**Kick-off: push-and-go toy robot**

Our boys' and girls' range has cars that a child pushes and lets go, but no figure that does it. Retail buyers ask for a robot for the pocket-money shelf. It rolls on wheels and need not walk. Its right hand is a drill, its left a fist, and its head turns.

**Play**
- No batteries: the push is the only energy. Pushed forward to 0.5 m/s and let go, it runs on the same way for at least 1 m on a smooth floor.
- While it runs, the arms swing in opposite phase, at least 10 degrees each way.
- A child will also turn arms and head by hand. Neither may break, and the head stays where it is put.
- It must not fall over backward at a brisk start.

**Limits**
- Box space: 135 mm high, 105 mm wide, 70 mm deep.
- Mass at most 100 g.

**Rough handling**
- 60 N straight down on the head.
- On each hand, 50 N downward or 15 N outward.
- A hard shove with the wheels stopped must not strip the drive.
- EN 71-1, for children from three years. No finger may reach a moving part of the drive.

**Looks**
- White body with coloured trim. Sales wants to change the trim colour by order, without new tools and with crisp edges.

**Business**
- 200,000 a year.
- Works cost at most 2.80 euros each, tools apart.

We have our own moulding hall, toolroom, printing and packing lines. Outside, we buy from the usual trade: die casters, sheet-metal and wire shops, turners, rubber and foam moulders, textile and electronics suppliers, and hardware dealers.

# The design

**How much energy one metre costs**

For a greased toy of this size I reckon with 0.06 N of drag, still to be tested. One metre then takes 0.06 J. A 100 g toy at 0.5 m/s carries ½ × 0.1 × 0.5² = 0.0125 J and coasts 0.2 m, so the push must be stored.

A wound spring is the first candidate. In its simple form it winds while the toy rolls one way and drives it the other way, but the brief wants it to run on forward. A flywheel keeps its direction.

A steel flywheel 18 mm across and 4.5 mm thick weighs 9 g and has an inertia of ½ × 0.009 × 0.009² = 3.6 × 10⁻⁷ kg m². On the axle of a 21 mm wheel it would turn at 48 rad/s and store 0.0004 J. For 0.06 J it needs about 580 rad/s, a step-up of at least 12.

**Three small gear stages**

I choose 15.4 to 1. Two equal stages would need 39-tooth wheels on 10-tooth pinions. At module 0.5 such a wheel has a tip radius of 10.1 mm, and with 1.4 mm of gap and case it would reach below the floor, since the axle is 10.5 mm high. Three stages of 23:10, 26:12 and 31:10 keep the case 3 mm off the floor. At 0.5 m/s the flywheel turns at 735 rad/s and holds 0.097 J.

The axle and the flywheel's shaft run in plain bores of an ABS case. The axle's bores are 2.3 mm, so that its knurled ends can pass. The toy's weight then lifts the 2 mm axle 0.14 mm toward the first gear, so that stage's centres are 8.35 mm, 0.1 mm over standard. Acetal and nylon gears alternate, because unlike plastics wear each other less.

The flywheel is three stamped discs of 1.5 mm on a knurled shaft. One turned disc would do the same but costs machine time, and a 2 mm hole is too slender to punch through 4.5 mm.

**A shove with the wheels stopped**

The flywheel's pinion is free on its shaft, and a 4.4 N spring presses it on the first disc. I expect it to slip at 3.3 N mm. That is 3.3 × 15.4 = 51 N mm at the axle, or 4.8 N at the tyres. The first mesh then carries 51 / 5.75 = 9 N on a 3 mm face, about 30 MPa in the teeth.

**Arms driven from the axle**

The shoulders are 71.5 mm above the axle, and the waist between them is about 28 mm wide. A gear train would need three or four 18 mm idlers, and would still turn the arms instead of swinging them. A push rod of 2 × 3.6 mm on each side fits the waist. Eccentrics of 2 mm throw, set 180 degrees apart, work 8 mm cranks: arcsin(2/8) gives about 15 degrees each way.

An 8 g arm with its mass some 30 mm below the shoulder needs 0.008 × 0.03² × 0.26 × 48² = 4 × 10⁻³ N m, or 4 N mm, at full speed. Crank and shoulder shaft are joined through an O-ring squeezed by 20%, which should slip at about 50 N mm. At one end of the swing the rod's lever on the crank is down to 6.6 mm, so the rod carries up to 50 / 6.6 = 7.6 N. It buckles at π² × 2200 × 2.4 / 69² = 11 N. A forced arm therefore slips first, as long as the ring lets go below 11 × 6.6 = 73 N mm.

**The pulled hand**

Fifty newtons at the fist act 17.6 mm outside the shoulder cap's inner face, which makes 880 N mm. Fifteen outward at the drill's tip, 53 mm from the shaft's axis, make less: 15 × 53 = 795 N mm. The shaft's hexagon, 5.4 mm across corners, has a section modulus of 10.7 mm³. Alone it would see 82 MPa, and acetal yields at about 65. So the cap stands only 0.3 mm from the torso's flat side and leans on it when pulled. An acetal shaft would then see an estimated 33 to 39 MPa, but up to 64 with the arm raised, which leaves nothing in hand.

A turned steel shaft would end the worry. But 400,000 a year with a hexagon, a flange and a head would strain the cost aim. So both shafts are die-cast in zinc, which gives all of these in one shot. Zinc is stiffer than acetal and leaves less of the pull to the cap, but it yields at about 200 MPa and would bear even the 82 MPa alone.

**The leaning child**

Sixty newtons on the head pass through the neck's collar into the body, and through ribs onto the motor case and the front wheel pins. The load acts 1 mm before the seam on a wheelbase of 31.9 mm, so the rear axle takes 60 × 23.7 / 31.9 = 45 N. Each wheel's 22 N stands 11.5 mm outside the case: 253 N mm on a 2 mm axle is about 320 MPa, and twice that if one wheel takes it all. Soft wire would bend, so the axle is C45, hardened and tempered to yield at about 1000 MPa.

**Shells split front and rear**

Left and right shells would lay the reliefs of chest, back and toes across the draw, where they would need slides. Front and rear shells release them all in plain two-plate moulds, which keeps tools and cycles cheap. The seam also passes through shoulders and neck, so shafts and head are laid in and trapped. Walls of 1.3 mm ABS keep the mass down. Four screws from behind close the body.

Painted trim needs masks and leaves soft edges. Chest, belly and visor are mouldings of their own, staked from behind, and the hands and front wheels are coloured too. A new trim colour is a change of pellets.

**Head, heels and fingers**

The neck's flange is trapped under the roof, and a 9 × 1.5 O-ring gives it friction. Two pegs under the heels stand 1 mm off the floor, 14.6 mm behind the rear axle, and catch a backward tip at about 4 degrees. Closed troughs in the floor plate cover eccentrics and rod rings.

**Bought parts and order of assembly**

Screws (2.3 × 8), wheel pins (2 × 10) and O-rings are catalogue items. There is nothing to wire.

1. Close the greased gears, axle and flywheel into the case and stake it.
2. Hang on the rods, and press on eccentrics and wheels. The nest of the press sets the eccentrics' angle.
3. Stake the front wheels into the floor plate and snap the motor on, so the chassis can be handled either way up.
4. Stake the chest and belly trim into the front shell. Then lay in the chassis, both finished arms, with the top of each rod sprung inward, and the head. Fit the rear shell, whose blades push the rods home on their cranks, and drive four screws.

The same screws open the body for inspection; the staked motor is replaced whole.

**Check against the brief**

- Run of 1 m: estimated at 0.097 / 0.06 = 1.6 m from the flywheel alone; to be tested, since it hangs on the drag.
- Arm swing: met, about 15 degrees each way where 10 are asked, in opposite phase. It is one swing a wheel turn, 7.6 a second at 0.5 m/s, so at first it looks hurried.
- Arms and head turned by hand: slip torques to be tested, the arms' with the zinc shafts, which may grip the O-ring harder than acetal does; it must slip below 73 N mm.
- Backward tip: pegs fitted; to be tested.
- Size: met, about 120 × 95 × 61 mm over crest, hands and feet, in a space of 135 × 105 × 70 mm.
- Mass: estimated at 84 g; to be weighed.
- 60 N on the head: the axle holds by the sum above; shells, case and wheels to be tested.
- Hands, 50 N and 15 N: the zinc shafts hold by the sum above; caps, arms and torso to be tested on both sides, arms raised as well as hanging.
- Stopped wheels: to be tested, because friction sets the slip torque.
- EN 71-1 and finger access: the drive is enclosed; to be tested.
- Trim colour: met without new tools; the edges are crisp because they are moulded, not painted.
- 200,000 a year: moulding, die-casting, stamping and heading suit it.
- Works cost: not costed, so the 2.80 euros stay open; parts and assembly must be priced before tools are ordered. Slide-free moulds, stamped discs and plain bearings serve it; 62 pieces to assemble and the zinc shafts work against it.

One weak spot: the eccentrics have no flat on the axle. Only the knurl holds their angle, in a wall that is 0.8 mm at its thinnest. It must be tested to hold 11 × 2 = 22 N mm, which a rod puts on it just before buckling.

design.py (build123d, millimetres) builds the pieces and their assembly, and ends with product, the parts list, where each made piece names the folder of its shop programs. Its other words: bodies: what moves as one, the first standing still; joins: how the copies of a body hold; joints: a tree, each at 0 in the pose drawn; holds_by: the pair that keeps a setting, or hand, or load; loops: pins that close a linkage; couples: gears, screws, belts and cables; rolls: how it runs on the floor; springs: their two ends; order: each copy with the way it comes from, and how far; show: about six seconds of the product at work; along: threaded on before the wire is fixed; yearly: how many are made in a year; spec: the ratings, loads, sizes and flows of such a product; aside: pushed off its place meanwhile. Part 1 of 3:

FILE: design.py
"""Push-and-go toy robot with a flywheel motor and swinging arms. It faces -y; +x is its own left."""

import math
from bisect import bisect
from functools import cache
from itertools import accumulate

from build123d import *


def centred(*rows):
    """Rows that lie about the middle, from (z, half width, ...)."""
    return tuple((r[0], -r[1], *r[1:]) for r in rows)


def mirrored(*points):
    """A symmetric outline from its corners on the left side."""
    return (*points, *((-x, v) for x, v in reversed(points) if x))


FRONT, REAR = -1, 1
LEFT, RIGHT = 1, -1
WALL = 1.3
DRAFT = 1.5
PLAY = 0.1
GAP = 0.15  # beside pieces that only lie together
MARK = 0.25  # depth of the fine recesses; the walls of every recess run along the draw
LEAD_IN = 0.3  # chamfer of bores, pins and shafts

# Body: rows of (z, x0, x1, front depth, rear depth, fullness), or with one depth where only one shell has them
TORSO = centred((50, 13.3, 8, 10, 2.6), (55, 14.1, 8.5, 10.6, 2.6), (60, 15.9, 9, 11.5, 2.6), (65, 17.9, 9.5, 12, 2.7), (70, 19.7, 10, 12.5, 2.8),
                (78, 20, 10, 12.3, 3), (83, 19.2, 9, 11.3, 3), (86, 17.5, 7.3, 10, 3), (87.2, 15.5, 5.5, 8, 3))
CHEST = centred((50, 11.5, 13, 2.6), (55, 12.8, 14.8, 2.6), (60, 14.6, 16.3, 2.5), (65, 17.2, 18.2, 2.5), (70, 19.2, 19.7, 2.5), (75, 19.5, 20.3, 2.6),
                (79, 19.4, 19.4, 2.7), (82, 18.8, 17.3, 2.9), (84.5, 17.8, 13.6, 3.2), (86, 16.9, 9.6, 3.6), (86.8, 15.5, 6, 4))
BACKPACK = centred((56, 9.6, 10, 3.4), (58.5, 14.2, 13, 4), (64, 17.1, 15, 4.4), (70, 17.8, 16, 4.2), (76, 17.8, 16.2, 4), (80, 16.8, 15.6, 4.2),
                   (84, 14.6, 14.2, 4.5), (85.7, 13, 12, 4.5))
DRUM = ((69.5, 15, 19.5, 2.5, 2.5, 4), (71, 13, 20.6, 5.5, 5.5, 5), (75, 12, 21, 8.8, 9, 6), (79.5, 12, 21, 9.6, 10.3, 6), (84, 12, 21, 8, 8.8, 6),
        (87, 12, 21, 4.8, 5.5, 6), (88.4, 13, 20.4, 1.8, 2, 5))
EPAULETTE = ((80, 10, 19.5, 6, 11.5, 5), (85, 10.3, 19.5, 5.8, 10, 5), (87.5, 10.6, 19.4, 4.8, 7.5, 5), (89, 11, 19.1, 3, 4.5, 5), (89.7, 11.8, 18.4, 1.2, 1.8, 4))
PELVIS = centred((36.8, 4.5, 13.1, 8.9, 4), (38.5, 7.5, 14, 9.7, 3.6), (42, 10.5, 14.8, 10.4, 3.4), (47, 14, 15.5, 11.2, 3.2, 2.9),
                 (51, 16.3, 15.7, 11.6, 3, 2.6), (53, 16, 15.3, 11.4, 3, 2.6), (54, 14.5, 14, 10.6, 3, 2.6))
BELT = centred((51, 15.6, 14, 11, 3, 2.6), (52.2, 17, 15.6, 12.2, 3, 2.6), (53.5, 16.7, 16, 12.2, 3, 2.6), (54.7, 15.8, 15.7, 11.9, 3, 2.6),
               (55.3, 14.7, 14.8, 11.2, 3, 2.6))
CROTCH = centred((12, 15, 17, 10.5, 5), (18, 15, 16.3, 10.5, 5), (24, 15, 14.9, 10.3, 5), (30, 15, 13.4, 9.6, 5), (35, 14.7, 12.6, 8.6, 5), (46, 14, 12, 8, 5))
THIGH = ((33.3, 8, 24.3, 13.3, 9, 2.6), (34, 7, 25.1, 14.4, 10, 2.6), (36, 6.5, 25.4, 15, 10.5, 2.6), (41, 6.5, 25, 14.6, 10.4, 2.6),
         (46, 7.5, 23.8, 12.4, 9, 2.4), (49.5, 9.5, 21.8, 8.8, 6.4, 2.3), (51.3, 12.5, 19, 4, 3, 2.1))
KNEE = ((26, 9, 24, 12.8, 8.6, 3), (33, 9, 23.8, 12.6, 8.4, 3), (40, 9, 23.4, 12.2, 8.2, 3))
SHIN = ((10, 4, 32, 20, 20, 2.6), (16, 4, 32, 19, 18.8, 2.6), (20, 4.5, 30.8, 17.4, 16.3, 2.6), (23.5, 5.5, 28.5, 16, 14, 2.8), (27, 6.6, 26.4, 15, 12, 3),
        (30.5, 7.4, 25.4, 14.5, 10.6, 3.1), (31.6, 7.9, 25, 14.1, 10.1, 3.1), (32.1, 8.8, 24.3, 13.3, 9.3, 3.1))
FOOT = ((3.8, 6, 32.2, 31.5, 24.8, 3.1), (5.5, 4.6, 33.4, 33.6, 25.6, 3.1), (8, 4, 33.9, 34.9, 25.6, 3.1), (11, 4, 33.8, 35, 24.9, 3.1),
        (14, 4.5, 33.3, 34, 23.2, 3.1), (16.3, 5.3, 32.5, 32.2, 20.3, 3), (18.2, 6.5, 31.2, 28.8, 16, 3), (19.5, 8, 29.5, 23, 12.5, 2.9), (20.3, 10, 27.6, 16, 10, 2.8))
DECK = centred((3.8, 18, 28.3, 22.6, 6), (8, 18, 28, 22.6, 6), (13, 18, 27, 22.2, 6), (16.6, 18, 25.6, 17, 6), (17.8, 18, 24, 15, 6), (18.8, 17, 17, 12, 6))
SOLE_Z, SOLE_DRAFT = 4.4, 0.7
# Round bosses on the seam: x, z, tilt, outline (r, height)
ANKLE_DISC = (32.6, 14.8, 8, ((0, -2), (8.3, -2), (7.7, 1.1), (5.8, 1.9), (5.2, 2.6), (0, 3.3)))
KNEE_DISC = (25.5, 32, 3, ((0, -2.5), (4.9, -2.5), (4.5, 1.5), (2.8, 2.3), (0, 2.6)))
HIP_DISC = (24.3, 42.3, 14, ((0, -2.3), (6, -2.3), (5.6, 1.5), (4, 1.8), (3.6, 2.3), (0, 2.6)))
DISC_ROOMS = ((ANKLE_DISC, ((0, -4), (6.9, -4), (6.4, 0), (4.4, 1.2), (0, 1.9))), (KNEE_DISC, ((0, -4), (3.3, -4), (3, 0.3), (0, 1.2))),
              (HIP_DISC, ((0, -4), (4.5, -4), (4.1, 0.1), (0, 1.2))))
SIDE_KNOB = (16.3, 61, -24, ((0, -1.2), (2.9, -1.2), (2.6, 2.3), (1.6, 2.5), (1.4, 3.3), (0, 3.4)))
# Front relief: outlines (x, z) and profiles (depth, z)
RIB_RECESS = ((5.2, 52), (20, 52), (20, 69), (16.5, 64.8), (12.5, 61.6), (7.6, 59.4), (5.4, 57))
RAISED, SUNK = 0.5, 0.35  # plates and recesses; rectangles are (x0, x1, z0, z1)
FRONT_BOX, FRONT_BOX_FACE = (-8.9, 8.9, 12, 32.2), ((18.6, 10), (17.7, 22), (15.4, 33))
BOX_STRAP, CROTCH_STRAP = (3.7, 6.5, 15, 34), (2.3, 4.6, 30, 39)
HANDLE, HANDLE_FACE, HANDLE_GRIP = mirrored((8.8, 17), (6.6, 22.4)), ((21.7, 16), (20.1, 23)), (-3.7, 3.7, 19, 20.8)
TOE_PANEL, TOE_SLOT = mirrored((3.8, 5.6), (4.3, 10.5), (5.2, 12.2), (4.8, 13.3)), (-5.1, 5.1, 14.2, 15.5)
PANEL_FACE = ((28.3, 4), (27.7, 10), (25.9, 16))
TOE_FACETS = ((((27, 12.3), (33, 6.3), (33, 15.6)), 26.8), (((11, 12.3), (5, 6.3), (5, 15.6)), 28.4))  # outline, and the depth at which it ends
DECK_LIP = (-7.6, 7.6, 16.2, 17.5)
INSTEP_X, INSTEP_WIDTH, INSTEP_Z = 18, 8, 18.3
INSTEP_STEPS = ((20.4, 23.3), (22.2, 22), (23.9, 20.7))
TOE_BARS, TOE_BAR_X, TOE_BAR_PITCH, TOE_BAR_Z, TOE_BAR = 4, 18.8, 2.7, 13.2, (1.5, 5.8)
# Rear relief
BACK_RIB, BACK_RIB_FACE = (7.1, 10, 58, 78.8), ((13.2, 56), (17.6, 69), (17, 80))
SIDE_BAND_X, SIDE_BANDS = (9, 15.4), ((69, 71.4), (74.4, 76), (77, 78.6))
LOWER_BAND, UPPER_BAND = (-8, 8, 58.8, 61), (-8, 8, 74.8, 76)
RUNGS, RUNG_PITCH, RUNG = 4, 1.5, (2.4, 5.8, 76.7, 77.8)
LOUVRES, LOUVRE_PITCH, LOUVRE_FLARE, LOUVRE = 4, 1.6, 0.4, (-2.4, 2.4, 67.5, 68.2)
TAIL_STRAP, HEEL_PLATE = mirrored((2, 25), (2, 31), (4.2, 34), (4.2, 38.5)), (-6.2, 6.2, 6.4, 10.2)
HEEL_BAND, HEEL_CREASE, BELT_CREASE = (-6.2, 6.2, 11.2, 13.4), (29, 36, 14.5, 15.1), (-10.5, 10.5, 49.6, 50.2)
CALF_PLATE, CALF_BAND = ((13, 18.6), (25.4, 18.6), (22.4, 30.4), (13, 30.4)), (14, 18, 19.6, 29.6)
ANKLE_BARS, ANKLE_BAR_PITCH, ANKLE_BAR, ANKLE_BAR_DEPTH = 3, 1.1, (32.5, 37, 17.3, 17.9), 3
FLAP, FLAP_FACE = mirrored((3.2, 66.4), (5.6, 74.1)), ((16.1, 65), (18.1, 75))
REAR_BOX, REAR_BOX_FACE = (-10.8, 10.8, 9, 27.9), ((21.2, 8), (20.3, 20), (18, 28.5))
REAR_BOX_PANEL, REAR_BOX_STRAP = mirrored((6.5, 17.2), (5.8, 24)), (7.2, 9.2, 17.2, 25)

# Inserts
CHEST_BOSS_Z, CHEST_BOSS_D, CHEST_INSERT_TOP = 73, 10.2, 7.4
CHEST_POCKET = 1.1
CHEST_INSERT_EDGE = ((4.5, 75.5), (8.6, 81.5), (15.2, 86))
CHEST_DOME, CHEST_DOME_DEPTH = ((0, -2), (4.8, -2), (4.6, 1), (2.6, 1.7), (0, 1.9)), 20
SHIELD, SHIELD_FACE = mirrored((1.3, 69.2), (2.3, 73.4), (3.2, 75), (1.6, 76.6)), ((21.4, 68), (22.2, 73), (21.9, 78))
BELLY = mirrored((2.6, 38.4), (7.6, 42), (11.1, 53.3))
BELLY_DOME = centred((36, 7, 12.6, 2.6), (39, 10, 15, 2.6), (43, 12.5, 17.4, 2.5), (48, 14, 18.9, 2.5), (52, 14.8, 18.8, 2.6), (53.6, 14.8, 17.4, 2.8), (54.4, 14, 15, 3))
BELLY_ROOM = mirrored((2.2, 39.7), (6.5, 42.8), (9.3, 52))
BELLY_FLOOR = 11.8
BELLY_FIELD = mirrored((2.3, 40.6), (6, 43.6), (8.8, 51.9))
BELLY_RIBS = ((49.7, 8.4), (46.7, 7.6), (43.7, 5.8))

# Head, about its centre
HEAD_Z, HEAD_RADIUS, HEAD_RISE = 103.2, 17.3, 16.4
HEAD_DEPTH = {FRONT: 17.8, REAR: 17.4}
EAR = (15, -1.4, 0, ((0, -2), (7.8, -2), (7.1, 2.5), (5.5, 3), (4.9, 4.7), (0, 5.5)))
EAR_ROOM = ((0, -2), (4.6, -2), (3.8, 3.4), (0, 4.1))
VISOR = mirrored((3, -7.7), (4.8, -9.2), (10.3, -9.4), (12.7, -5.9), (13.7, -2.2), (13.5, 2.2), (6.9, 5.6), (6.1, 4.9))
VISOR_RIM = mirrored((11.2, -10.8), (14.1, -6.5), (15.2, -2.3), (15, 3.1), (6.9, 6.8), (5.7, 6))
VISOR_TUB = mirrored((11, -10.7), (13.9, -6.4), (15, -2.3), (14.7, 3), (7.2, 6.9))
VISOR_ROOM = mirrored((3.4, -6.3), (5.3, -7.9), (9.5, -8), (11.4, -5.2), (12.3, -2), (12.2, 1.4), (7.4, 3.6))
VISOR_FLOOR = 9
CREST = {FRONT: mirrored((4, 7.9), (6.1, 11.2), (8, 11.8), (9.8, 14), (9.8, 19)), REAR: mirrored((6, 12.6), (9.8, 14), (9.8, 19))}
CREST_HEIGHT, CREST_VENTS, VENT_HEIGHT = 0.8, ((9.8, 4.8), (12.1, 8), (14.4, 9.6)), 0.8  # z and length of each vent

# Shoulder cap, about the shoulder axis
SHOULDER_Z = 82
CAP = ((-14.3, 23, 25.8, 2, 2, 2.6), (-13, 21.8, 26.7, 5.2, 4.9, 2.8), (-10, 21.3, 27.9, 8.7, 8.1, 3), (-6, 21.3, 30.1, 11, 10.5, 3),
       (-2, 21.3, 32.4, 11.7, 11.2, 3), (3, 21.3, 34, 10.7, 10.3, 2.9), (6, 21.3, 33.9, 8.9, 8.6, 2.8), (9, 21.8, 32.4, 5.4, 5.2, 2.7),
       (10.3, 23.5, 30.5, 1.9, 1.9, 2.5))
CAP_CREST = ((0.6, 25.4, 29.6, 10.6, 9.8, 3), (1.9, 24.5, 31, 12, 11.1, 3.2), (5, 24.5, 31.9, 10.8, 10, 3.2), (8, 24.8, 32.3, 8.2, 7.6, 3.2),
             (10.3, 25.2, 31.8, 4.8, 4.5, 3), (11.4, 26.4, 30.5, 1.8, 1.7, 2.6))
SOCKET_RIM = (1.4, 0.4)  # width and height of the bead round the arm's ball
CRADLE_Z, TIE_Z, KEEPER_Z, CAP_PIN = -9.9, 4.2, -3.5, (24.6, -12.2)
KEY_GRIP = 0.03  # each face of a key is so much too large for its seat, and the cap's screw draws the halves shut on it

# Arms. Each is modelled about its elbow with z up the forearm, as a left arm; the right one is mirrored.
ELBOW = {LEFT: (36.9, 4, 66), RIGHT: (37.7, 1.8, 64.6)}
FOREARM_TILT = {LEFT: 11, RIGHT: 28}
FOREARM_SPLAY = {LEFT: 4, RIGHT: 0}
BALL_X, BALL_Z, BALL_RADIUS, BALL_FLAT_X = 28.2, 78, 6.9, 25.3
UPPER_ARM = ((-3.3, 33.6, 41.5, 4.2), (0, 33.3, 41.4, 4.4), (3.3, 32.2, 40.8, 4.7), (6.6, 30, 39.6, 4.9), (9.3, 27.5, 37.9, 4.9), (12, 26.5, 35.6, 4.4),
             (14.3, 27, 32.6, 3))  # height, x0, x1, half depth
UPPER_ARM_LENGTH = 11
UPPER_ARM_WALL, BALL_FLAT_WALL = 2.3, 2.6
SEAM_STEP_X, SEAM_STEP_Z = (30.9, 31.9), (1.4, 4)  # where the seam leaves the tube for the middle of the ball
FOREARM = ((0.7, 4.9), (-0.6, 5.4), (-1.3, 6.2), (-5.5, 7.9), (-12, 8.8), (-17.5, 8), (-20, 6.6))  # height, radius
FOREARM_LENGTH, WRIST_RADIUS = 22, 6.3
FOREARM_ROOM = ((0, -0.5), (3.1, -0.8), (5.7, -4.6), (7, -8), (7.4, -12.5), (6.6, -17.5), (5, -20.4), (0, -20.7))  # thick at the elbow
FOREARM_DISC = (7.6, -10.3, 2, ((0, -0.4), (3.5, -0.4), (3.2, 1.5), (0, 1.8)))
FOREARM_CHANNEL = mirrored((3.2, -19.2), (3.5, -13), (1.4, -8.5), (1.4, -2.6))
FOREARM_RIBS, FOREARM_RIB_PITCH, FOREARM_RIB = 2, 1.4, (-3, 3, -5.5, -4.7)
CUFF_LENGTH, CUFF_RADIUS = 9, 8.2
CUFF = ((0, 1.2), (5.4, 0.9), (CUFF_RADIUS - 0.3, -2.9), (CUFF_RADIUS, 0.3 - CUFF_LENGTH), (0, -CUFF_LENGTH))
CUFF_LUG, CUFF_LUG_X = ((0, -6), (2.1, -6.3), (2.2, 0.35 - CUFF_LENGTH), (0, 0.25 - CUFF_LENGTH)), 8.1
CUFF_STRAP, CUFF_STRAP_FACE = mirrored((2.5, -CUFF_LENGTH - 0.9), (3.1, -3), (2.4, 0.6)), ((8.7, -11), (8.7, -4.5), (6.2, 1))
CUFF_ROOM = ((0, -0.1), (4.7, -0.4), (6.6, -3.3), (6.8, -7.4), (0, -7.7))
WRIST_NECK, WRIST_FLANGE = 7, 9  # square neck across its corners, and its flange
WRIST_LENGTH = {LEFT: 1.8, RIGHT: 2.5}
TENON, TENON_DROP = 5.6, 3.4  # square tenon that keys the ball in its cap, across its corners
TENON_HEAD_D, TENON_HEAD_X, TENON_PLAY = 7.6, (21.6, 22.8), 0.05  # its head, which lies behind the cap's cheek
FOREARM_SCREW_Z = -12.5
CUFF_PIN_Z, BALL_PIN = -4.6, (0.8, 0.6)

# Drill, from its top down: (r, z)
DRILL = ((0, 0), (8, -0.2), (8, -6.3), (8.6, -6.6), (8.4, -9.6), (6.9, -10.6), (6.4, -15.4), (7.2, -15.7), (7.1, -18.6), (5.9, -19.1), (5.6, -22.7),
         (3.4, -24.4), (2.8, -28.5), (0, -28.7))
DRILL_ROOM = ((0, -2.1), (6.7, -2.3), (6.7, -8.9), (5.3, -10.2), (5.1, -17.6), (4.5, -18.2), (4.3, -22), (2.1, -23.7), (1.6, -27.2), (0, -27.4))
DRILL_SCREW_Z, DRILL_PINS_Z = -14.2, (-6.9, -20.5)
DRILL_FLUTES, FLUTE_CIRCLE, FLUTE_D, FLUTE_Z, FLUTE_LEAN = 18, 10.5, 3, (-16.2, -9.8), 5
DRILL_LUG, DRILL_LUG_X = ((0, -0.2), (2.2, -0.4), (2.3, -4.1), (1.9, -4.5), (2.3, -4.9), (2.2, -8.8), (0, -9.1)), 8
DRILL_FRAME, DRILL_FIELD, DRILL_FRAME_RADII = mirrored((2.9, -6.9), (5.6, -0.35)), mirrored((2, -6.2), (4.6, 0.5)), (8.75, 8.3)
DRILL_NOTCH, STUD_RADIUS, STUD_CIRCLE = (-2.7, 2.7, -0.9, 1), 0.9, 15.9
DRILL_STUDS = ((-2.1, -2.2), (0, -2.2), (2.1, -2.2), (-1.3, -4), (1.3, -4), (0, -5.5))

# Fist, from the wrist down: outline (across, z) and profiles (depth, z)
HAND = mirrored((6.3, -10.2), (6.5, -3.3), (4.7, 0))
HAND_BACK, PALM = ((5.6, -11), (5, -5), (3.7, 0.5)), ((2.4, -11), (4, -4.5), (4.4, 0.5))
HAND_PLATE = mirrored((3.7, -8.8), (3.9, -3.6), (2.6, -2))
THUMB, THUMB_FACE = ((3, -7), (6.1, -8.6), (6.2, -3.2), (4.4, -0.4), (2.4, -1.6)), ((5.8, -10), (6.1, -4), (5.2, 0.5))
PALM_HEEL, PALM_HEEL_FACE = ((-6.1, -5.3), (4.1, -5.3), (4.1, -0.8), (-4.7, -0.8), (-6.1, -3.3)), ((4.3, -6), (5.8, -3), (4.7, 0))
PALM_HEEL_ROOM = (-3.9, 3.9, -4, -2.2)
FINGERS, FINGER_PITCH, FINGER_WIDTH, KNUCKLE_Z, FIST_LENGTH = 4, 2.95, 2.7, -7.6, 14.5
FINGER_JOINT_Z = (-11.6, -11.1)
FINGER_BACK = ((1, -14.9), (4.1, -11.8), (4.7, -7))
FINGER_TIPS = ((1.8, -14.9), (5.2, -11.8), (5.4, -7))
FIST_ROOM = mirrored((3.8, -11.6), (4.9, -9), (5.1, -3.6), (3.9, -1.4))
FIST_ROOM_FACE = {True: ((1.4, -12.4), (3.7, -6.5), (2.6, -1)), False: ((1.6, -12.4), (2.6, -1))}  # back and palm
FIST_PINS = ((-3.6, -6.6), (3.6, -6.6))

# Screws, pins and pegs
SCREW_D, SCREW_LENGTH, SCREW_HEAD_D, SCREW_HEAD_HEIGHT = 2.3, 8, 4.4, 1.9
WELL_D, WELL_FLOOR, WELL_WALL = 4.7, 3, 1
BOSS_D, PILOT_D, CLEARANCE_D = 4.6, 1.8, 2.5
PILOT_DEPTH, HEEL_PILOT_DEPTH = 5.5, 10
SPIGOT_D, SPIGOT_LENGTH = 4.4, 1.8
PIN_D, PIN_LENGTH, PIN_BOSS_D, PEG_D = 1.6, 2.2, 4, 2
PRESS = 0.015  # interference under a knurl, whose crests stand another 0.1 proud all round and bite into the bore
RUN = 0.2  # clearance on a diameter, and the float of what runs between two faces
RIB, RIB_DRAFT = 1, 0.6
BACK_SCREW, HEEL_SCREW, HEAD_SCREW, CAP_SCREW = (13, 64.3), (28.4, 13.4), (0, -4.4), (28.6, 6.7)
HEEL_RUN_OUT, HEEL_RUN_OUT_ANGLE = 14.2, 25  # depth and direction in which the well opens to the side
RUN_OUT = ((0, -2.2), (1.2, -2), (6, 0), (1.2, 2), (0, 2.2))
HIP_PIN, HEAD_PIN = (19.5, 40), (10.8, 10.1)
VISOR_PEGS, BELLY_PEGS = ((-7.5, -1.5), (7.5, -1.5)), ((0, 43), (0, 49.5))
CHEST_STUDS = ((0, CHEST_BOSS_Z, 17.2), (-3.4, 78, 15.6), (3.4, 78, 15.6))  # x, z and depth of the face that the head is staked on
BELLY_STUDS = tuple((x, z, BELLY_FLOOR - WALL) for x, z in BELLY_PEGS)
VISOR_STUDS = tuple((x, z, VISOR_FLOOR - WALL) for x, z in VISOR_PEGS)
STAKE_HEAD, STAKE_SEAT_D, STUD_HOLE_D = (3.6, 0.9), 4.3, PEG_D + RUN

# Neck
COLLAR_Z, NECK_D = 87.2, 13
SQUEEZE = 0.2  # share of their cord by which the O-rings of neck and shoulders are squeezed
NECK_GROOVE_D, NECK_GROOVE_WIDTH, NECK_CORD, THROAT_D = 9, 2.2, 1.5, 5.8
NECK_SEAT_D = NECK_GROOVE_D + 2 * NECK_CORD * (1 - SQUEEZE)
NECK_FLANGE_D, NECK_FLANGE_Z = 13.5, (82.3, 84)
YOKE_HALF, YOKE_Z = 8.5, 84.3  # the roof is thickened down to here round the neck
NECK_RING_Z = NECK_FLANGE_Z[1] + NECK_GROOVE_WIDTH / 2

# Wheels and floor plate: x, y
WHEEL_D, WHEEL_X, WHEEL_WIDTH = 21, 19.5, 5
RIM_D, BEAD, TYRE_BORE = 17.6, 0.5, 17.1
FRONT_WHEEL_D, FRONT_WHEEL_X, FRONT_WHEEL_Y, FRONT_WHEEL_WIDTH = 12.4, 16.7, -24.7, 3.4
FRONT_WEB, FRONT_WEB_RADII = 1.6, (2.4, 3.7)
FRONT_PIN = (2, 10)  # ISO 2338
PIN_RIB_X, PIN_HOUSING_DROP = 3.1, 3
PIN_TAB, PIN_TAB_LAP, PIN_TAB_STAKED = (1.2, 3), 1, 0.9  # tabs that are staked over the ends of the wheel pins
WHEEL_GAP, FRONT_WHEEL_GAP, SKIRT_Z = 0.7, 0.4, 4.9
HEEL_PEG, SIDE_PEG = (18.4, 21.8, 3.4, 1), (28.2, -4.5, 3, 1.6)  # x, y, diameter, height over the floor
PLATE_Z = (6.1, 7.3)
HOOK_Y, HOOK_WIDTH, HOOK_STEM, HOOK_Z, LEDGE = -9.5, 3, 1.2, 15.3, (0.85, 1.2)  # two hooks of the plate snap over ledges of the motor's case
TROUGH_GAP, TROUGH_WALL = 0.35, 1  # closed troughs under the eccentrics
PLATE = mirrored((9.5, -26.1), (10.9, -27.4), (13.4, -30.2), (24, -30.3), (28.2, -25.5), (30.5, -15), (31.1, 0), (30.5, 12), (27.6, 19.8), (23.4, 23.2),
                 (20.3, 23.7), (16.5, 23.7), (13.6, 22.8), (10.5, 20.7))
WINDOW = mirrored((9.2, -25.2), (10.3, -27.2), (13.6, -28.6), (14.3, -31.5), (19.1, -31.5), (19.9, -29.6), (23.5, -29.2), (27.2, -25), (29.5, -15), (30, -4),
                  (30, 2), (29.4, 11.8), (26.6, 19.2), (22, 22.2), (20, 23.8), (16.8, 23.8), (14.6, 21.8), (10.8, 19.6))
SKIRT = mirrored((8.9, -25), (11.4, -23.5), (27.2, -23.5), (29.3, -15), (29.8, -4), (29.8, 2), (29.2, 11.7), (26.4, 19), (22, 21.9), (15, 21.8), (10.9, 19.4))

# Flywheel motor: three step-up stages of module 0.5 give 15.4 to 1
MODULE, PRESSURE_ANGLE, SHIFT, BACKLASH = 0.5, 20, 0.35, 0.12
STAGES = ((23, 10, 107), (26, 12, 143), (31, 10, 260))  # teeth of wheel and pinion, and the pinion's bearing from the wheel
AXLE_D, AXLE_LENGTH, AXLE_Y = 2, 42, 7.2
HUB_D, HUB_X = 4.4, 14.6  # where the hubs of eccentric and wheel meet
AXLE_BORE = 2.3  # the knurled ends, 2.2 over their crests, pass through it
GEAR_SEAT_D = 2.6  # upset on the wire, so that the gear passes the knurled end without touching it
SHAFT_COLLAR_D, SHAFT_COLLAR = 4, 0.5  # of the axle and of the flywheel's shaft
PIVOT_D, DISC_SEAT_D, PINION_JOURNAL_D, SPRING_SPIGOT = 1.8, 2, 2.5, (2.9, 1)  # steps of the flywheel's shaft
GEAR_PIN_D, GEAR_HUB_D = 1.5, 3.6
CASE_HALF, CASE_FLOOR, CASE_WALL, CASE_GAP, CASE_DRAFT = 8, 1.1, 1, 0.4, 1
CASE_INSIDE = CASE_HALF - CASE_FLOOR
END_FLOAT = 0.15  # each way
WHEEL_FACES, FACE_GAP = (3, 1.6, 1.3), 0.8  # with both neighbours floated together and cocked on their pins, 0.2 of the gap is left
PINION_OVERRUN = 0.4  # past the wheel that it meshes with
GEAR_X = tuple(accumulate((face + FACE_GAP for face in WHEEL_FACES), initial=RUN + END_FLOAT - CASE_INSIDE))  # where the three wheels and the flywheel begin
GEAR_RIM, GEAR_RECESS, AXLE_GEAR_RECESS, PINION_SLOT = 1.3, 0.5, 0.7, 1.3  # the gates lie in these recesses, under the running faces
AXLE_COLLAR_X = GEAR_X[0] + AXLE_GEAR_RECESS - SHAFT_COLLAR
FLYWHEEL_D, DISC_THICKNESS, DISCS = 18, 1.5, 3
FLYWHEEL_END = GEAR_X[3] + DISCS * DISC_THICKNESS
FLYWHEEL_SHAFT_X = (END_FLOAT - CASE_INSIDE, CASE_HALF + 0.75)  # its ends run on the floors of two blind bearings
SLEEVE_D, SLEEVE_BEARINGS = 3.8, (-6, 80)  # half sleeves round the gear pins, on the side away from the wheels that pass them
ROD_REST, ROD_REST_D = (-2.5, 30.5), 3  # pegs that the rods lie on until their cranks are in
LUG_D, LUG_HALF, LUG_RIB_X, LUG_RIB_DEPTH = 4.4, 2.8, 1.7, 15.8
LUGS = ((-17.6, PLATE_Z[1] + LUG_D / 2), (17.2, PLATE_Z[1] + LUG_D / 2), (-2.8, 35.9))
LUG_ROOTS = ((3.3, 0), (-3.3, 0), (0, -2.2))
SHELF_Z, SHELF_WIDTH, SHELF_DEPTH = 28, 6, 4  # ribs beside the case that keep it from rocking
BEARING_BOSS_D, AXLE_BEARING = 4.3, 3
CENTRE_ALLOWANCES = (0.1, 0, 0)  # on each stage's centres: the toy's weight lifts the axle in its bores toward the first gear
SHAFTS = [(AXLE_Y, WHEEL_D / 2)]
for (wheel_teeth, pinion_teeth, bearing), allowance in zip(STAGES, CENTRE_ALLOWANCES):
    centres = MODULE * (wheel_teeth + pinion_teeth) / 2 + allowance
    SHAFTS.append((SHAFTS[-1][0] + centres * math.cos(math.radians(bearing)), SHAFTS[-1][1] + centres * math.sin(math.radians(bearing))))

# Flywheel clutch: the pinion is free on the shaft, and a spring of 4.4 N presses it on the flywheel
# It slips at about 3.3 N mm, which is 50 N mm at the axle or 4.8 N at the tyres, so the teeth see about 30 MPa however hard the toy is pushed.
SPRING_WIRE, SPRING_D, SPRING_COILS, SPRING_FREE, SPRING_FITTED = 0.45, 4, 3, 4.8, 3.4
SPRING_X = (GEAR_X[2] - PINION_OVERRUN - SPRING_FITTED, GEAR_X[2] - PINION_OVERRUN)

# Arm drive: eccentrics 180 degrees apart swing the arms 15 degrees each way
THROW, ECCENTRIC_D, CRANK, CRANK_DROOP = 2, 7.6, 8, 30
ROD_X, ROD_THICKNESS, ROD_WIDTH, ROD_RING = 8.3, 2, 3.6, 1.1
ROD_WAY, ROD_WAY_DEPTH = (6, 11.1, 52, 55), 6  # cut out of the belt, where the waist is narrowest
ECCENTRIC_TRACK, ECCENTRIC_FLANGE = ROD_X + ROD_THICKNESS - CASE_HALF, (9.2, 1.2)
CRANK_PIN_D, CRANK_PIN_X, CRANK_PIN_SHOULDER_D, CRANK_WEB = 2.6, 7.3, 3.8, 4.6
GUIDE_RIB_X, GUIDE_RIB_Z, GUIDE_REACH = 7.4, (58.5, 62.5), 5.5  # blades of the rear shell that keep the rods on their crank pins
WEB_X, BEARING_RIB_X, SIDE_X, CAP_X = (12.2, 14.2), 14.5, 21, 21.3
CRANK_PIN = (-CRANK * math.cos(math.radians(CRANK_DROOP)), SHOULDER_Z - CRANK * math.sin(math.radians(CRANK_DROOP)))
ROD_REACH = math.dist(SHAFTS[0], CRANK_PIN)
ROD_LENGTH = math.hypot(ROD_REACH, THROW)
ROD_BEARING = math.degrees(math.atan2(CRANK_PIN[1] - SHAFTS[0][1], CRANK_PIN[0] - SHAFTS[0][0]))

# Shoulder clutch: an O-ring between shaft and crank slips at about 50 N mm, so that a forced arm breaks nothing
SHOULDER_SHAFT_D, CLUTCH_CORD, CLUTCH_X, CLUTCH_WALL = 4, 2, (15, 18), 1.1
CLUTCH_BORE = SHOULDER_SHAFT_D + 2 * CLUTCH_CORD * (1 - SQUEEZE)
CLUTCH_D = CLUTCH_BORE + 2 * CLUTCH_WALL
CHEEK, CAP_CHEEK = 2, 2.4  # walls of body and cap round the shaft
SHAFT_JOURNAL_D, SHAFT_HEXAGON = 5.6, 5.4  # they bear the bending of a pulled arm; the hexagon across its corners
SHAFT_HEAD_D, SHAFT_FLANGE_D, SHAFT_FLANGE, SHAFT_FLANGE_CHAMFERS = 6.6, 7.8, 1.1, (0.7, 0.2)  # the larger chamfer lies in the crank's mouth
SHAFT_FLANGE_X = SIDE_X - CHEEK - RUN - SHAFT_FLANGE
CLUTCH_RING_X = (CLUTCH_X[0] + SHAFT_FLANGE_X) / 2


# ---------------------------------------------------------------- sculpting
# Every half shell is modelled with its seam on y = 0 and its skin toward -y; a rear half is turned round when placed.
def through(rows, count):
    """Rows at even steps, on curves that pass through the given rows and never overshoot them."""
    steps = [math.hypot(b[0] - a[0], max(abs(v - u) for u, v in zip(a[1:4], b[1:4]))) for a, b in zip(rows, rows[1:])]
    rates = [[(v - u) / h for u, v in zip(a, b)] for a, b, h in zip(rows, rows[1:], steps)]
    slopes = [rates[0], *([2 * p * q / (p + q) if p * q > 0 else 0 for p, q in zip(a, b)] for a, b in zip(rates, rates[1:])), rates[-1]]
    run, out = [0, *accumulate(steps)], []
    for i in range(count):
        s = run[-1] * i / (count - 1)
        k = min(bisect(run, s), len(steps)) - 1
        t, h = (s - run[k]) / steps[k], steps[k]
        out.append(tuple((1 + 2 * t) * (1 - t) ** 2 * a + t * (1 - t) ** 2 * h * p + t * t * (3 - 2 * t) * b + t * t * (t - 1) * h * q
                         for a, b, p, q in zip(rows[k], rows[k + 1], slopes[k], slopes[k + 1])))
    return out


def grown(rows, grow):
    """The rows of a skin that lies grow further out (or, if negative, further in), as a ball rolled over it finds them."""
    fine = through(rows, 600)
    heights, out = [r[0] for r in fine], []
    low, high, pick = heights[0], heights[-1], max if grow > 0 else min
    for row in through(rows, 50):
        z = row[0] + 0.98 * grow * (2 * (row[0] - low) / (high - low) - 1)
        near = [(r, math.copysign(math.sqrt(max(grow ** 2 - (r[0] - z) ** 2, 0)), grow))
                for r in fine[bisect(heights, z - abs(grow)):bisect(heights, z + abs(grow))]]
        x0, x1, depth = -pick(g - r[1] for r, g in near), pick(r[2] + g for r, g in near), pick(r[3] + g for r, g in near)
        if x1 - x0 > 2 and depth > 1:
            out.append((z, x0, x1, depth, row[4]))
    return out


def section(z, x0, x1, depth, n, slope, rise):
    """A section at height z, from x0 to x1 on the seam; n: 2 an ellipse, 6 nearly square. slope and rise give it draft."""
    x, half = (x0 + x1) / 2, (x1 - x0) / 2
    lean, fine = min(slope * depth, 0.4 * half), []
    for k in range(161):
        c, s = math.cos(k * math.pi / 160), math.sin(k * math.pi / 160)
        r = (abs(c) ** n + abs(s) ** n) ** (-1 / n)
        fine.append((x + (half - lean * r * s) * r * c, -depth * r * s, z + rise * depth * r * s))
    run = [0, *accumulate(math.dist(a, b) for a, b in zip(fine, fine[1:]))]
    spots = [(min(bisect(run, s := run[-1] * k / 16), 160) - 1, s) for k in range(17)]
    points = [Vector(*(a + (b - a) * (s - run[i]) / (run[i + 1] - run[i]) for a, b in zip(fine[i], fine[i + 1]))) for i, s in spots]
    ends = [p + Vector(way * lean, depth, -rise * depth).normalized() * (run[-1] / 16) for p, way in ((points[0], 1), (points[-1], -1))]
    curve = Edge.make_spline([ends[0], *points, ends[1]], parameters=list(range(19)))
    return Face(Wire([curve, Edge.make_line(ends[1], ends[0])]))


@cache
def lobe(rows, grow=0.0):
    """A smooth swelling that stands on the seam, lofted through rows (z, x0, x1, depth, n) with draft all round."""
    rows = through(grown(rows, grow) if grow else rows, 18)
    low, high, slope = rows[0][0], rows[-1][0], math.tan(math.radians(DRAFT))
    pinch = min(slope, 0.2 * (high - low) / max(r[3] for r in rows))
    with BuildPart() as swelling:
        loft([section(*r, slope, pinch * (1 - 2 * (r[0] - low) / (high - low))) for r in rows])
        split(bisect_by=Plane.XZ)
    return swelling.part


def half(rows, side):
    """The front or rear rows out of (z, x0, x1, front depth, rear depth, n), where a second n is the rear's."""
    return tuple((*r[:4], r[5]) if side == FRONT else (*r[:3], r[4], r[-1]) for r in rows)


def pair(shape):
    return [shape, shape.mirror(Plane.YZ)]


def outline(points, radius=0.0, grow=0.0):
    """A polygon with rounded corners."""
    turn = sum(a[0] * b[1] - a[1] * b[0] for a, b in zip(points, (*points[1:], points[0])))
    with BuildSketch() as sketch:
        Polygon(*(points if turn > 0 else points[::-1]), align=None)
        if grow:
            offset(amount=grow, kind=Kind.INTERSECTION)
        if radius:
            fillet(sketch.vertices(), radius)
    return sketch.sketch


def panel(x0, x1, z0, z1, radius=0.6, grow=0.0):
    return outline(((x0 - grow, z0 - grow), (x1 + grow, z0 - grow), (x1 + grow, z1 + grow), (x0 - grow, z1 + grow)), radius + grow)


def prism(sketch, start, end, taper=0.0):
    """A sketch in x and z, drawn out from one depth to another."""
    with BuildPart() as drawn:
        extrude(Plane.XZ.offset(start) * sketch, end - start, taper=taper)
    return drawn.part


def pad(sketch, top, start, edge=0.4, reach=12):
    """A raised panel: the sketch drawn out from the depth start up to the face of top, its edge rounded."""
    with BuildPart() as raised:
        add(prism(sketch, start, start + reach, DRAFT))
        add(top, mode=Mode.INTERSECT)
        if edge:
            fillet(raised.faces().filter_by(lambda f: f.normal_at().Y < -0.3).sort_by(SortBy.AREA)[-1].edges(), edge)
    return raised.part


def dent(sketch, floor, start, reach=14, taper=-DRAFT):
    """What a recess takes away: the sketch drawn out from the face of floor."""
    with BuildPart() as sunk:
        add(prism(sketch, start, start + reach, taper))
        add(floor, mode=Mode.SUBTRACT)
    return sunk.part


@cache
def slab(profile, lift=0.0, width=80):
    """A wall that is straight along x and runs through two or three points (depth, z)."""
    with BuildPart() as wall:
        with BuildSketch(Plane.YZ):
            with BuildLine():
                curve = (ThreePointArc if len(profile) == 3 else Line)(*((-depth - lift, z) for depth, z in profile))
                Polyline(curve @ 1, (1, profile[-1][1]), (1, profile[0][1]), curve @ 0)
            make_face()
        extrude(amount=width / 2, both=True)
    return wall.part


def turned(profile, radius=0.0):
    """A solid about z from its outline (r, z), which starts and ends on the axis; radius rounds its corners."""
    with BuildPart() as solid:
        with BuildSketch(Plane.YZ) as sketch:
            add(outline(profile))
            if radius:
                fillet([v for v in sketch.vertices() if v.X > 0.01], radius)
        revolve(axis=Axis.Z)
    return solid.part


def side_disc(x, z, tilt, profile, radius=0.35, whole=False):
    """A round boss on the seam of the left side, its axis raised by tilt: the front half of it, or the whole."""
    disc = turned(profile, radius).moved(Location((x, 0, z), (0, 90 - tilt, 0)))
    return disc if whole else disc.split(Plane.XZ)


def post(x, z, d, start, end, taper=0.0):
    """A round pin along the draw, d across at the depth start; a positive taper narrows it toward end."""
    plane = Plane((x, -start, z), x_dir=(1, 0, 0), z_dir=(0, start - end, 0))
    length = abs(end - start)
    if taper:
        return Solid.make_cone(d / 2, d / 2 - length * math.tan(math.radians(taper)), length, plane)
    return Solid.make_cylinder(d / 2, length, plane)


# ---------------------------------------------------------------- fastening of half shells
def peg(x, z, d, root, tip):
    """A peg with a chamfered tip, from one depth to another."""
    with BuildPart() as stud:
        add(post(x, z, d, root, tip))
        chamfer(stud.faces().sort_by(Axis.Y)[-1].edges(), LEAD_IN)
    return stud.part


def rib(x, z0, z1, start, end, ramp=0.0):
    """An upright rib that stands free at the depth start and has its full size where it meets the wall, near end; ramp leads a piece in under it."""
    spare = (end - start) * math.tan(math.radians(RIB_DRAFT))
    with BuildPart() as blade:
        add(prism(panel(x - RIB / 2, x + RIB / 2, z0 + spare, z1, 0), start, end, -RIB_DRAFT))
        if ramp:
            chamfer(blade.faces().sort_by(Axis.Y)[-1].edges().sort_by(Axis.Z)[0], ramp)
    return blade.part


def wells(screws):
    """The wells in a rear half that the screws go down."""
    return [post(x, z, WELL_D, WELL_FLOOR, 34, -RIB_DRAFT) for x, z in screws]


def bosses(side, screws, dowels=()):
    """The posts that reach from the wall to the seam"""
    across = BOSS_D if side == FRONT else WELL_D + 2 * WELL_WALL
    return [post(x, z, d, -1, 34, -RIB_DRAFT) for places, d in ((screws, across), (dowels, PIN_BOSS_D)) for x, z in places]


def bores(side, screws, dowels=(), pilot=PILOT_DEPTH):
    """Pilot and pin holes in a front half; screw holes in a rear one, and the seats on whose floor the spigots are clamped"""
    if side == FRONT:
        pin_holes = [post(x, z, PIN_D + RUN, 0, PIN_LENGTH + 0.4) for x, z in dowels]
        return [post(x, z, PILOT_D, 0, pilot, RIB_DRAFT) for x, z in screws] + pin_holes
    steps = ((CLEARANCE_D, SPIGOT_LENGTH, WELL_FLOOR + 0.3), (SPIGOT_D + RUN, 0, SPIGOT_LENGTH))
    return [post(x, z, *step) for x, z in screws for step in steps]


def pins(side, screws, dowels=()):
    """What reaches past the seam: the spigots of a front half's bosses, or a rear half's pins"""
    if side == FRONT:
        return [peg(x, z, SPIGOT_D, 0, -SPIGOT_LENGTH) - post(x, z, PILOT_D, 1, -2) for x, z in screws]
    return [peg(x, z, PIN_D, 0, -PIN_LENGTH) for x, z in dowels]


# ---------------------------------------------------------------- body
def body_lobes(side, grow):
    """The main swellings of one body shell."""
    middle = [half(rows, side) for rows in (TORSO, PELVIS, CROTCH, DECK)]
    paired = [half(rows, side) for rows in (DRUM, EPAULETTE, THIGH, KNEE, SHIN, FOOT)]
    return [lobe(rows, grow) for rows in middle] + [s for rows in paired for s in pair(lobe(rows, grow))]


def sole(lift=0.0):
    return Plane((0, 0, SOLE_Z + lift), x_dir=(1, 0, 0), z_dir=(0, math.tan(math.radians(SOLE_DRAFT)), 1))


def front_box(grow=0.0):
    return pad(panel(*FRONT_BOX, 2.2, grow), slab(FRONT_BOX_FACE, grow), 8, 1.6 + grow)


def rear_box(grow=0.0):
    return pad(panel(*REAR_BOX, 3, grow), slab(REAR_BOX_FACE, grow), 6, 2.2 + grow, 17)


def breastplate():
    with BuildPart() as plate:
        add(lobe(CHEST))
        add(pair(dent(outline(RIB_RECESS, 1.2), lobe(CHEST, -SUNK), 1, 20)), mode=Mode.SUBTRACT)
    return plate.part


def body_form(side):
    """Torso, hips, legs and feet of one shell, with the round bosses on the seam."""
    discs = [s for disc in (ANKLE_DISC, KNEE_DISC, HIP_DISC, SIDE_KNOB) for s in pair(side_disc(*disc))]
    with BuildPart() as form:
        add([*body_lobes(side, 0), lobe(half(BELT, side)), breastplate() if side == FRONT else lobe(BACKPACK), *discs])
    return form.part


def chest_insert_outline(grow=0.0):
    waist, middle, tip = ((x + grow, z - grow / 2) for x, z in CHEST_INSERT_EDGE)
    with BuildSketch() as sketch:
        with BuildLine():
            ThreePointArc(waist, middle, tip)
            Polyline(tip, (tip[0], 90), (0, 90), (0, CHEST_BOSS_Z), waist)
        make_face()
        mirror(about=Plane.YZ)
        with Locations((0, CHEST_BOSS_Z)):
            Circle(CHEST_BOSS_D / 2 + grow)
    return sketch.sketch


def front_relief():
    """What stands out of the front shell."""
    straps = pair(pad(panel(*BOX_STRAP), front_box(RAISED), 10, 0, 10))
    handle = pad(outline(HANDLE, 1.2), slab(HANDLE_FACE), 15, 0.6, 8)
    crotch_straps = pair(pad(panel(*CROTCH_STRAP, 0.4), lobe(half(CROTCH, FRONT), RAISED), 11, 0, 4))
    with BuildPart() as instep:
        for k, (depth, top) in enumerate(INSTEP_STEPS):
            reach = INSTEP_WIDTH / 2 - 0.1 * k
            add(pad(panel(INSTEP_X - reach, INSTEP_X + reach, INSTEP_Z - 0.2 * k, top, 0.9), slab(((depth, 16), (depth, 25))), 14 + k, 0.6))
    toe_panel = pad(outline(TOE_PANEL, 0.7), slab(PANEL_FACE, RAISED), 26.2, 0.3, 4)
    deck_lip = pad(panel(*DECK_LIP, 0.4), lobe(half(DECK, FRONT), RAISED), 22.5, 0, 6)
    return [front_box(), *straps, handle, *crotch_straps, *pair(instep.part), toe_panel, deck_lip]


def front_recesses():
    """What is sunk into the front shell."""
    foot = half(FOOT, FRONT)
    with BuildSketch() as bars:
        with Locations((TOE_BAR_X, TOE_BAR_Z)), GridLocations(TOE_BAR_PITCH, 0, TOE_BARS, 1):
            SlotOverall(TOE_BAR[1], TOE_BAR[0], rotation=90)
    toe_bars = pair(dent(bars.sketch, lobe(foot, -SUNK), 30, 6))
    toe_facets = [s for corners, depth in TOE_FACETS for s in pair(dent(outline(corners, 0.4), lobe(foot, -MARK), depth, 8))]
    handle_grip = prism(panel(*HANDLE_GRIP, 0.4), 19, 23, -DRAFT)
    toe_slot = dent(panel(*TOE_SLOT, 0.5), slab(PANEL_FACE, -SUNK), 24, 5)
    chest_pocket = dent(chest_insert_outline(GAP), lobe(CHEST, -CHEST_POCKET), CHEST_INSERT_TOP - GAP, 16, 0)
    belly_pocket = prism(outline(BELLY, 0.8, GAP), BELLY_FLOOR, 20, -RIB_DRAFT)
    return [*toe_bars, *toe_facets, handle_grip, toe_slot, chest_pocket, belly_pocket]

def rear_relief():
    """What stands out of the rear shell."""
    pack = lobe(BACKPACK, RAISED)
    ribs = pair(pad(panel(*BACK_RIB, 1.1), slab(BACK_RIB_FACE), 10, 0.7, 10))
    bands = [s for heights in SIDE_BANDS for s in pair(pad(panel(*SIDE_BAND_X, *heights, 0.5), pack, 11, 0, 7))]
    bands += [pad(panel(*LOWER_BAND, 0.4), pack, 12, 0, 6), pad(panel(*UPPER_BAND, 0.4), pack, 15, 0, 4)]
    rungs = [s for k in range(RUNGS) for s in pair(pad(Pos(0, k * RUNG_PITCH) * panel(*RUNG, 0), pack, 14.2, 0, 4))]
    flap = pad(outline(FLAP, 0.7), slab(FLAP_FACE), 14.6, 0.4, 6)
    tail_strap = pad(outline(TAIL_STRAP, 0.5), lobe(half(CROTCH, REAR), RAISED), 7.4, 0, 4)
    calf_plates = pair(pad(outline(CALF_PLATE, 1.4), lobe(half(SHIN, REAR), RAISED), 5, 0, 15))
    calf_bands = pair(pad(panel(*CALF_BAND), lobe(half(SHIN, REAR), RAISED + MARK), 9, 0, 11))
    box_straps = pair(pad(panel(*REAR_BOX_STRAP), rear_box(MARK), 16, 0, 7))
    heel_plates = [pad(panel(*sides), lobe(half(DECK, REAR), RAISED), 21.2, 0.3, 4) for sides in (HEEL_PLATE, HEEL_BAND)]
    return [*ribs, *bands, *rungs, flap, tail_strap, rear_box(), *box_straps, *calf_plates, *calf_bands, *heel_plates]


def rear_recesses():
    """What is sunk into the rear shell."""
    x0, x1, z0, z1 = LOUVRE
    slots = [Pos(0, k * LOUVRE_PITCH) * panel(x0 - k * LOUVRE_FLARE, x1 + k * LOUVRE_FLARE, z0, z1, 0.2) for k in range(LOUVRES)]
    louvres = [dent(slot, slab(FLAP_FACE, -MARK), 15, 5) for slot in slots]
    box_panel = dent(outline(REAR_BOX_PANEL, 0.8), slab(REAR_BOX_FACE, -SUNK), 17, 6)
    # The wells in the heels run out to a point, so that their rims keep a full wall
    point = Pos(HEEL_SCREW) * Rot(Z=HEEL_RUN_OUT_ANGLE) * outline(RUN_OUT)
    run_outs = pair(prism(point, HEEL_RUN_OUT, 24, -RIB_DRAFT))
    heel_creases = pair(dent(panel(*HEEL_CREASE, 0), lobe(half(FOOT, REAR), -MARK), 8.6, 6.5))
    belt_crease = dent(panel(*BELT_CREASE, 0.2), lobe(half(PELVIS, REAR), -MARK), 7.5, 5)
    bar_floor = side_disc(*ANKLE_DISC).translate((-MARK, MARK, 0))
    bars = [dent(Pos(0, k * ANKLE_BAR_PITCH) * panel(*ANKLE_BAR, 0), bar_floor, ANKLE_BAR_DEPTH, 5.3) for k in range(ANKLE_BARS)]
    return [*louvres, box_panel, *run_outs, *heel_creases, belt_crease, *(s for bar in bars for s in pair(bar))]


BODY_SCREWS = [(hand * x, z) for x, z in (BACK_SCREW, HEEL_SCREW) for hand in (LEFT, RIGHT)]
BODY_PINS = [(hand * HIP_PIN[0], HIP_PIN[1]) for hand in (LEFT, RIGHT)]


@cache
def body_skin(side):
    """The outside of one body shell, as a solid."""
    with BuildPart() as skin:
        add(body_form(side))
        add(front_relief() if side == FRONT else rear_relief())
        add(front_recesses() if side == FRONT else rear_recesses() + wells(BODY_SCREWS), mode=Mode.SUBTRACT)
        split(bisect_by=sole())
    return skin.part


def rod_guide():
    """A blade of the rear shell that reaches past the seam; its bevel pushes the rod home on its crank pin as the body is closed"""
    with BuildPart() as blade:
        add(rib(GUIDE_RIB_X, *GUIDE_RIB_Z, -GUIDE_REACH, 18))
        chamfer(blade.faces().sort_by(Axis.Y)[-1].edges().sort_by(Axis.X)[-1], RIB / 2)
    return blade.part


def body_ribs(side):
    """Pads round neck and shoulder shafts, and ribs that carry the cranks, guide the rods, and hold floor plate, wheel pins and motor"""
    over_plate, over_lugs = PLATE_Z[1] + GAP, PLATE_Z[1] + LUG_D + GAP
    yoke = prism(panel(-YOKE_HALF, YOKE_HALF, YOKE_Z, 92, 0), -1, 20, -RIB_DRAFT)
    cheek = prism(panel(SIDE_X - CHEEK, SIDE_X + 2, SHOULDER_Z - 7.5, 92, 0), -1, 14, -RIB_DRAFT)
    ribs = [cheek, rib(BEARING_RIB_X + RIB / 2, SHOULDER_Z - CLUTCH_D / 2 - 2, 92, -1, 20)]
    ribs.append(rib(HEEL_SCREW[0], over_plate, HEEL_SCREW[1], 2, 32 if side == FRONT else 22, 2 * LEAD_IN))
    if side == FRONT:
        beside_case = CASE_HALF + GAP + PLAY
        ribs += [rib(FRONT_WHEEL_X + way * PIN_RIB_X, over_plate, 14, 22, 34, 2 * LEAD_IN) for way in (1, -1)]
        ribs.append(rib(LUG_RIB_X, over_lugs, 18, LUG_RIB_DEPTH, 28))
        ribs.append(prism(panel(beside_case, beside_case + SHELF_WIDTH, SHELF_Z, SHELF_Z + RIB, 0), SHELF_DEPTH, 16, -RIB_DRAFT))
    else:
        x, z = HEEL_SCREW
        ribs += [rib(LUG_RIB_X, over_lugs, 18, LUG_RIB_DEPTH, 23), prism(panel(x, x + 8, z - 2, z + 3, 0), 4.5, 22, -RIB_DRAFT), rod_guide()]
        ribs += [rib(HEEL_PEG[0], over_plate, 15.5, HEEL_PEG[1] - 1.5, 26, 2 * LEAD_IN), rib(WEB_X[0] - 2 * GAP - RIB / 2, SHOULDER_Z - 4, 92, 0.5, 18)]
    return [yoke, *(s for one in ribs for s in pair(one))]


def body_openings(side):
    """The seats of neck ring, shoulder shafts and cranks, and the window for the floor plate"""
    low, seat = NECK_FLANGE_Z[1], NECK_SEAT_D / 2
    neck = turned(((0, low - 0.2), (seat, low), (seat, COLLAR_Z + 0.5), (0, COLLAR_Z + 0.7)))
    shaft = Solid.make_cylinder((SHAFT_JOURNAL_D + RUN) / 2, CHEEK + 1, Plane((SIDE_X - CHEEK - 0.5, 0, SHOULDER_Z), z_dir=(1, 0, 0)))
    crank = Solid.make_cylinder((CLUTCH_D + RUN) / 2, RIB + 1, Plane((BEARING_RIB_X - 0.5, 0, SHOULDER_Z), z_dir=(1, 0, 0)))
    with BuildPart() as window:
        with BuildSketch(Plane.XY.offset(SOLE_Z - 1)):
            add(outline([(x, y * -side) for x, y in WINDOW]))
        extrude(amount=PLATE_Z[0] - SOLE_Z + 1.1)
        split(bisect_by=sole(-0.3))
    return [s.split(Plane.XZ) for s in (neck, *pair(shaft), *pair(crank), window.part)]


@cache
def body_room(side):
    """The hollow of one body shell, which leaves its bosses and ribs standing"""
    with BuildPart() as room:
        add([*body_lobes(side, -WALL), *((lobe(CHEST, -WALL), front_box(-WALL)) if side == FRONT else (lobe(BACKPACK, -WALL), rear_box(-WALL)))])
        add([s for disc, hollow in DISC_ROOMS for s in pair(side_disc(*disc[:3], hollow, 0))])
        if side == FRONT:
            (depth, top), reach = INSTEP_STEPS[0], INSTEP_WIDTH / 2 - WALL
            add(pair(prism(panel(INSTEP_X - reach, INSTEP_X + reach, INSTEP_Z - 2, top - WALL), 10, depth - WALL, DRAFT)))
        split(bisect_by=sole(WALL))
        standing = [*body_ribs(side), *bosses(side, BODY_SCREWS, BODY_PINS)]
        holes = [*body_openings(side), *bores(side, BODY_SCREWS[:2], BODY_PINS), *bores(side, BODY_SCREWS[2:], pilot=HEEL_PILOT_DEPTH)]
        if side == FRONT:
            holes += pair(prism(panel(*ROD_WAY, 0), 0, ROD_WAY_DEPTH, DRAFT))
            standing.append(dent(chest_insert_outline(1.15), lobe(CHEST, -CHEST_POCKET - 1.1), CHEST_INSERT_TOP - 1.15, 16, 0))
            standing.append(prism(outline(BELLY, 1.5, WALL), BELLY_FLOOR - WALL, 20, -RIB_DRAFT))
            standing += [post(x, z, STAKE_SEAT_D, seat, seat + 6, -RIB_DRAFT) for x, z, seat in CHEST_STUDS]
            holes += [post(x, z, STUD_HOLE_D, seat - 1, seat + 4) for x, z, seat in CHEST_STUDS]
            holes += [post(x, z, STUD_HOLE_D, seat - 1, BELLY_FLOOR + 0.4) for x, z, seat in BELLY_STUDS]
        add(standing, mode=Mode.SUBTRACT)
        add(holes)
    return room.part


def body_pins(side):
    guides = pair(rod_guide().split(Plane.XZ, Keep.BOTTOM)) if side == REAR else []
    return pins(side, BODY_SCREWS, BODY_PINS) + guides


def make_body_front():
    with BuildPart() as shell:
        add(body_skin(FRONT))
        add(body_room(FRONT), mode=Mode.SUBTRACT)
        add(body_pins(FRONT))
    return shell.part


def make_body_rear():
    with BuildPart() as shell:
        add(body_skin(REAR))
        add(body_room(REAR), mode=Mode.SUBTRACT)
        add(body_pins(REAR))
    return shell.part


# ---------------------------------------------------------------- inserts
@cache
def chest_insert_skin():
    with BuildPart() as skin:
        add(prism(chest_insert_outline(), CHEST_INSERT_TOP, 24))
        add(lobe(CHEST, 0.1), mode=Mode.INTERSECT)
        # Arch over the boss, the boss, and the shield on it
        with BuildSketch(mode=Mode.PRIVATE) as arch:
            with Locations((0, CHEST_BOSS_Z)):
                Circle(CHEST_BOSS_D / 2 + 1.5)
            add(chest_insert_outline(-0.15), mode=Mode.INTERSECT)
        add(pad(arch.sketch_local, lobe(CHEST, RAISED), 17, 0, 6))
        add(turned(CHEST_DOME, 0.7).moved(Location((0, -CHEST_DOME_DEPTH, CHEST_BOSS_Z), (93, 0, 0))))
        add(pad(outline(SHIELD, 0.6), slab(SHIELD_FACE), CHEST_DOME_DEPTH, 0.3, 4))
    return skin.part


def stud_ends(studs, staked=True):
    """The studs' ends behind the shell: flat heads once they are staked, and pins of the same volume as moulded"""
    d, height = STAKE_HEAD
    return [post(x, z, d, seat, seat - height) if staked else post(x, z, PEG_D, seat, seat - height * (d / PEG_D) ** 2, RIB_DRAFT) for x, z, seat in studs]


@cache
def chest_insert_room():
    """The floor of the pocket that the insert lies in, less its studs"""
    with BuildPart() as room:
        add(lobe(CHEST, -CHEST_POCKET))
        add([post(x, z, PEG_D, seat, seat + 6, -RIB_DRAFT) for x, z, seat in CHEST_STUDS], mode=Mode.SUBTRACT)
    return room.part


def make_chest_insert():
    with BuildPart() as shell:
        add(chest_insert_skin())
        add(chest_insert_room(), mode=Mode.SUBTRACT)
        add(stud_ends(CHEST_STUDS))
    return shell.part


@cache
def belly_insert_skin():
    with BuildPart() as skin:
        add(pad(outline(BELLY, 0.8), lobe(BELLY_DOME), BELLY_FLOOR, 0.5))
        add(pad(outline(BELLY_FIELD, 0.8), lobe(BELLY_DOME, MARK), 14, 0, 6))
        for z, length in BELLY_RIBS:
            add(pad(panel(-length / 2, length / 2, z - 0.8, z + 0.8, 0.65), lobe(BELLY_DOME, MARK + RAISED), 15.5, 0.35, 5))
    return skin.part


def insert_room(corners, dome, floor, places):
    """The hollow behind an insert that stands on a flat floor, less the roots of its studs"""
    with BuildPart() as room:
        add(prism(outline(corners, 0.5), floor, floor + 12, DRAFT))
        add(dome, mode=Mode.INTERSECT)
        add([post(x, z, PEG_D + 0.4, floor - 1, floor + 12, -RIB_DRAFT) for x, z in places], mode=Mode.SUBTRACT)
    return room.part


def stud_shanks(studs):
    """What passes through the floor of a pocket"""
    return [post(x, z, PEG_D, seat + WALL, seat) for x, z, seat in studs]


def belly_insert_room():
    return insert_room(BELLY_ROOM, lobe(BELLY_DOME, -WALL), BELLY_FLOOR, BELLY_PEGS)


def make_belly_insert():
    with BuildPart() as shell:
        add(belly_insert_skin())
        add(belly_insert_room(), mode=Mode.SUBTRACT)
        add([*stud_shanks(BELLY_STUDS), *stud_ends(BELLY_STUDS)])
    return shell.part


# ---------------------------------------------------------------- head
HEAD_PINS = [(hand * HEAD_PIN[0], HEAD_PIN[1]) for hand in (LEFT, RIGHT)]


@cache
def skull(side, grow=0.0):
    """Half of the head's ball, from the seam out."""
    with BuildPart() as ball:
        with BuildSketch(Plane.XY):
            Ellipse(HEAD_RADIUS + grow, HEAD_RISE + grow)
            split(bisect_by=Plane.XZ)
        revolve(axis=Axis.X)
        scale(by=(1, (HEAD_DEPTH[side] + grow) / (HEAD_RISE + grow), 1))
        split(bisect_by=Plane.XZ)
    return ball.part


def neck():
    """Collar, journal, groove and flange; the body's shells squeeze an O-ring in the groove, so that the head stays where it is turned."""
    low, high, collar = (z - HEAD_Z for z in (*NECK_FLANGE_Z, COLLAR_Z + GAP))
    groove, journal, land = NECK_GROOVE_D / 2, (NECK_SEAT_D - RUN) / 2, high + NECK_GROOVE_WIDTH
    return turned(((0, low - 0.2), (NECK_FLANGE_D / 2, low), (NECK_FLANGE_D / 2, high - 0.05), (groove, high), (groove, land), (journal, land + 0.05),
                   (journal, collar - 0.05), (NECK_D / 2, collar), (NECK_D / 2, collar + 2.2), (0, collar + 2.4))).split(Plane.XZ)
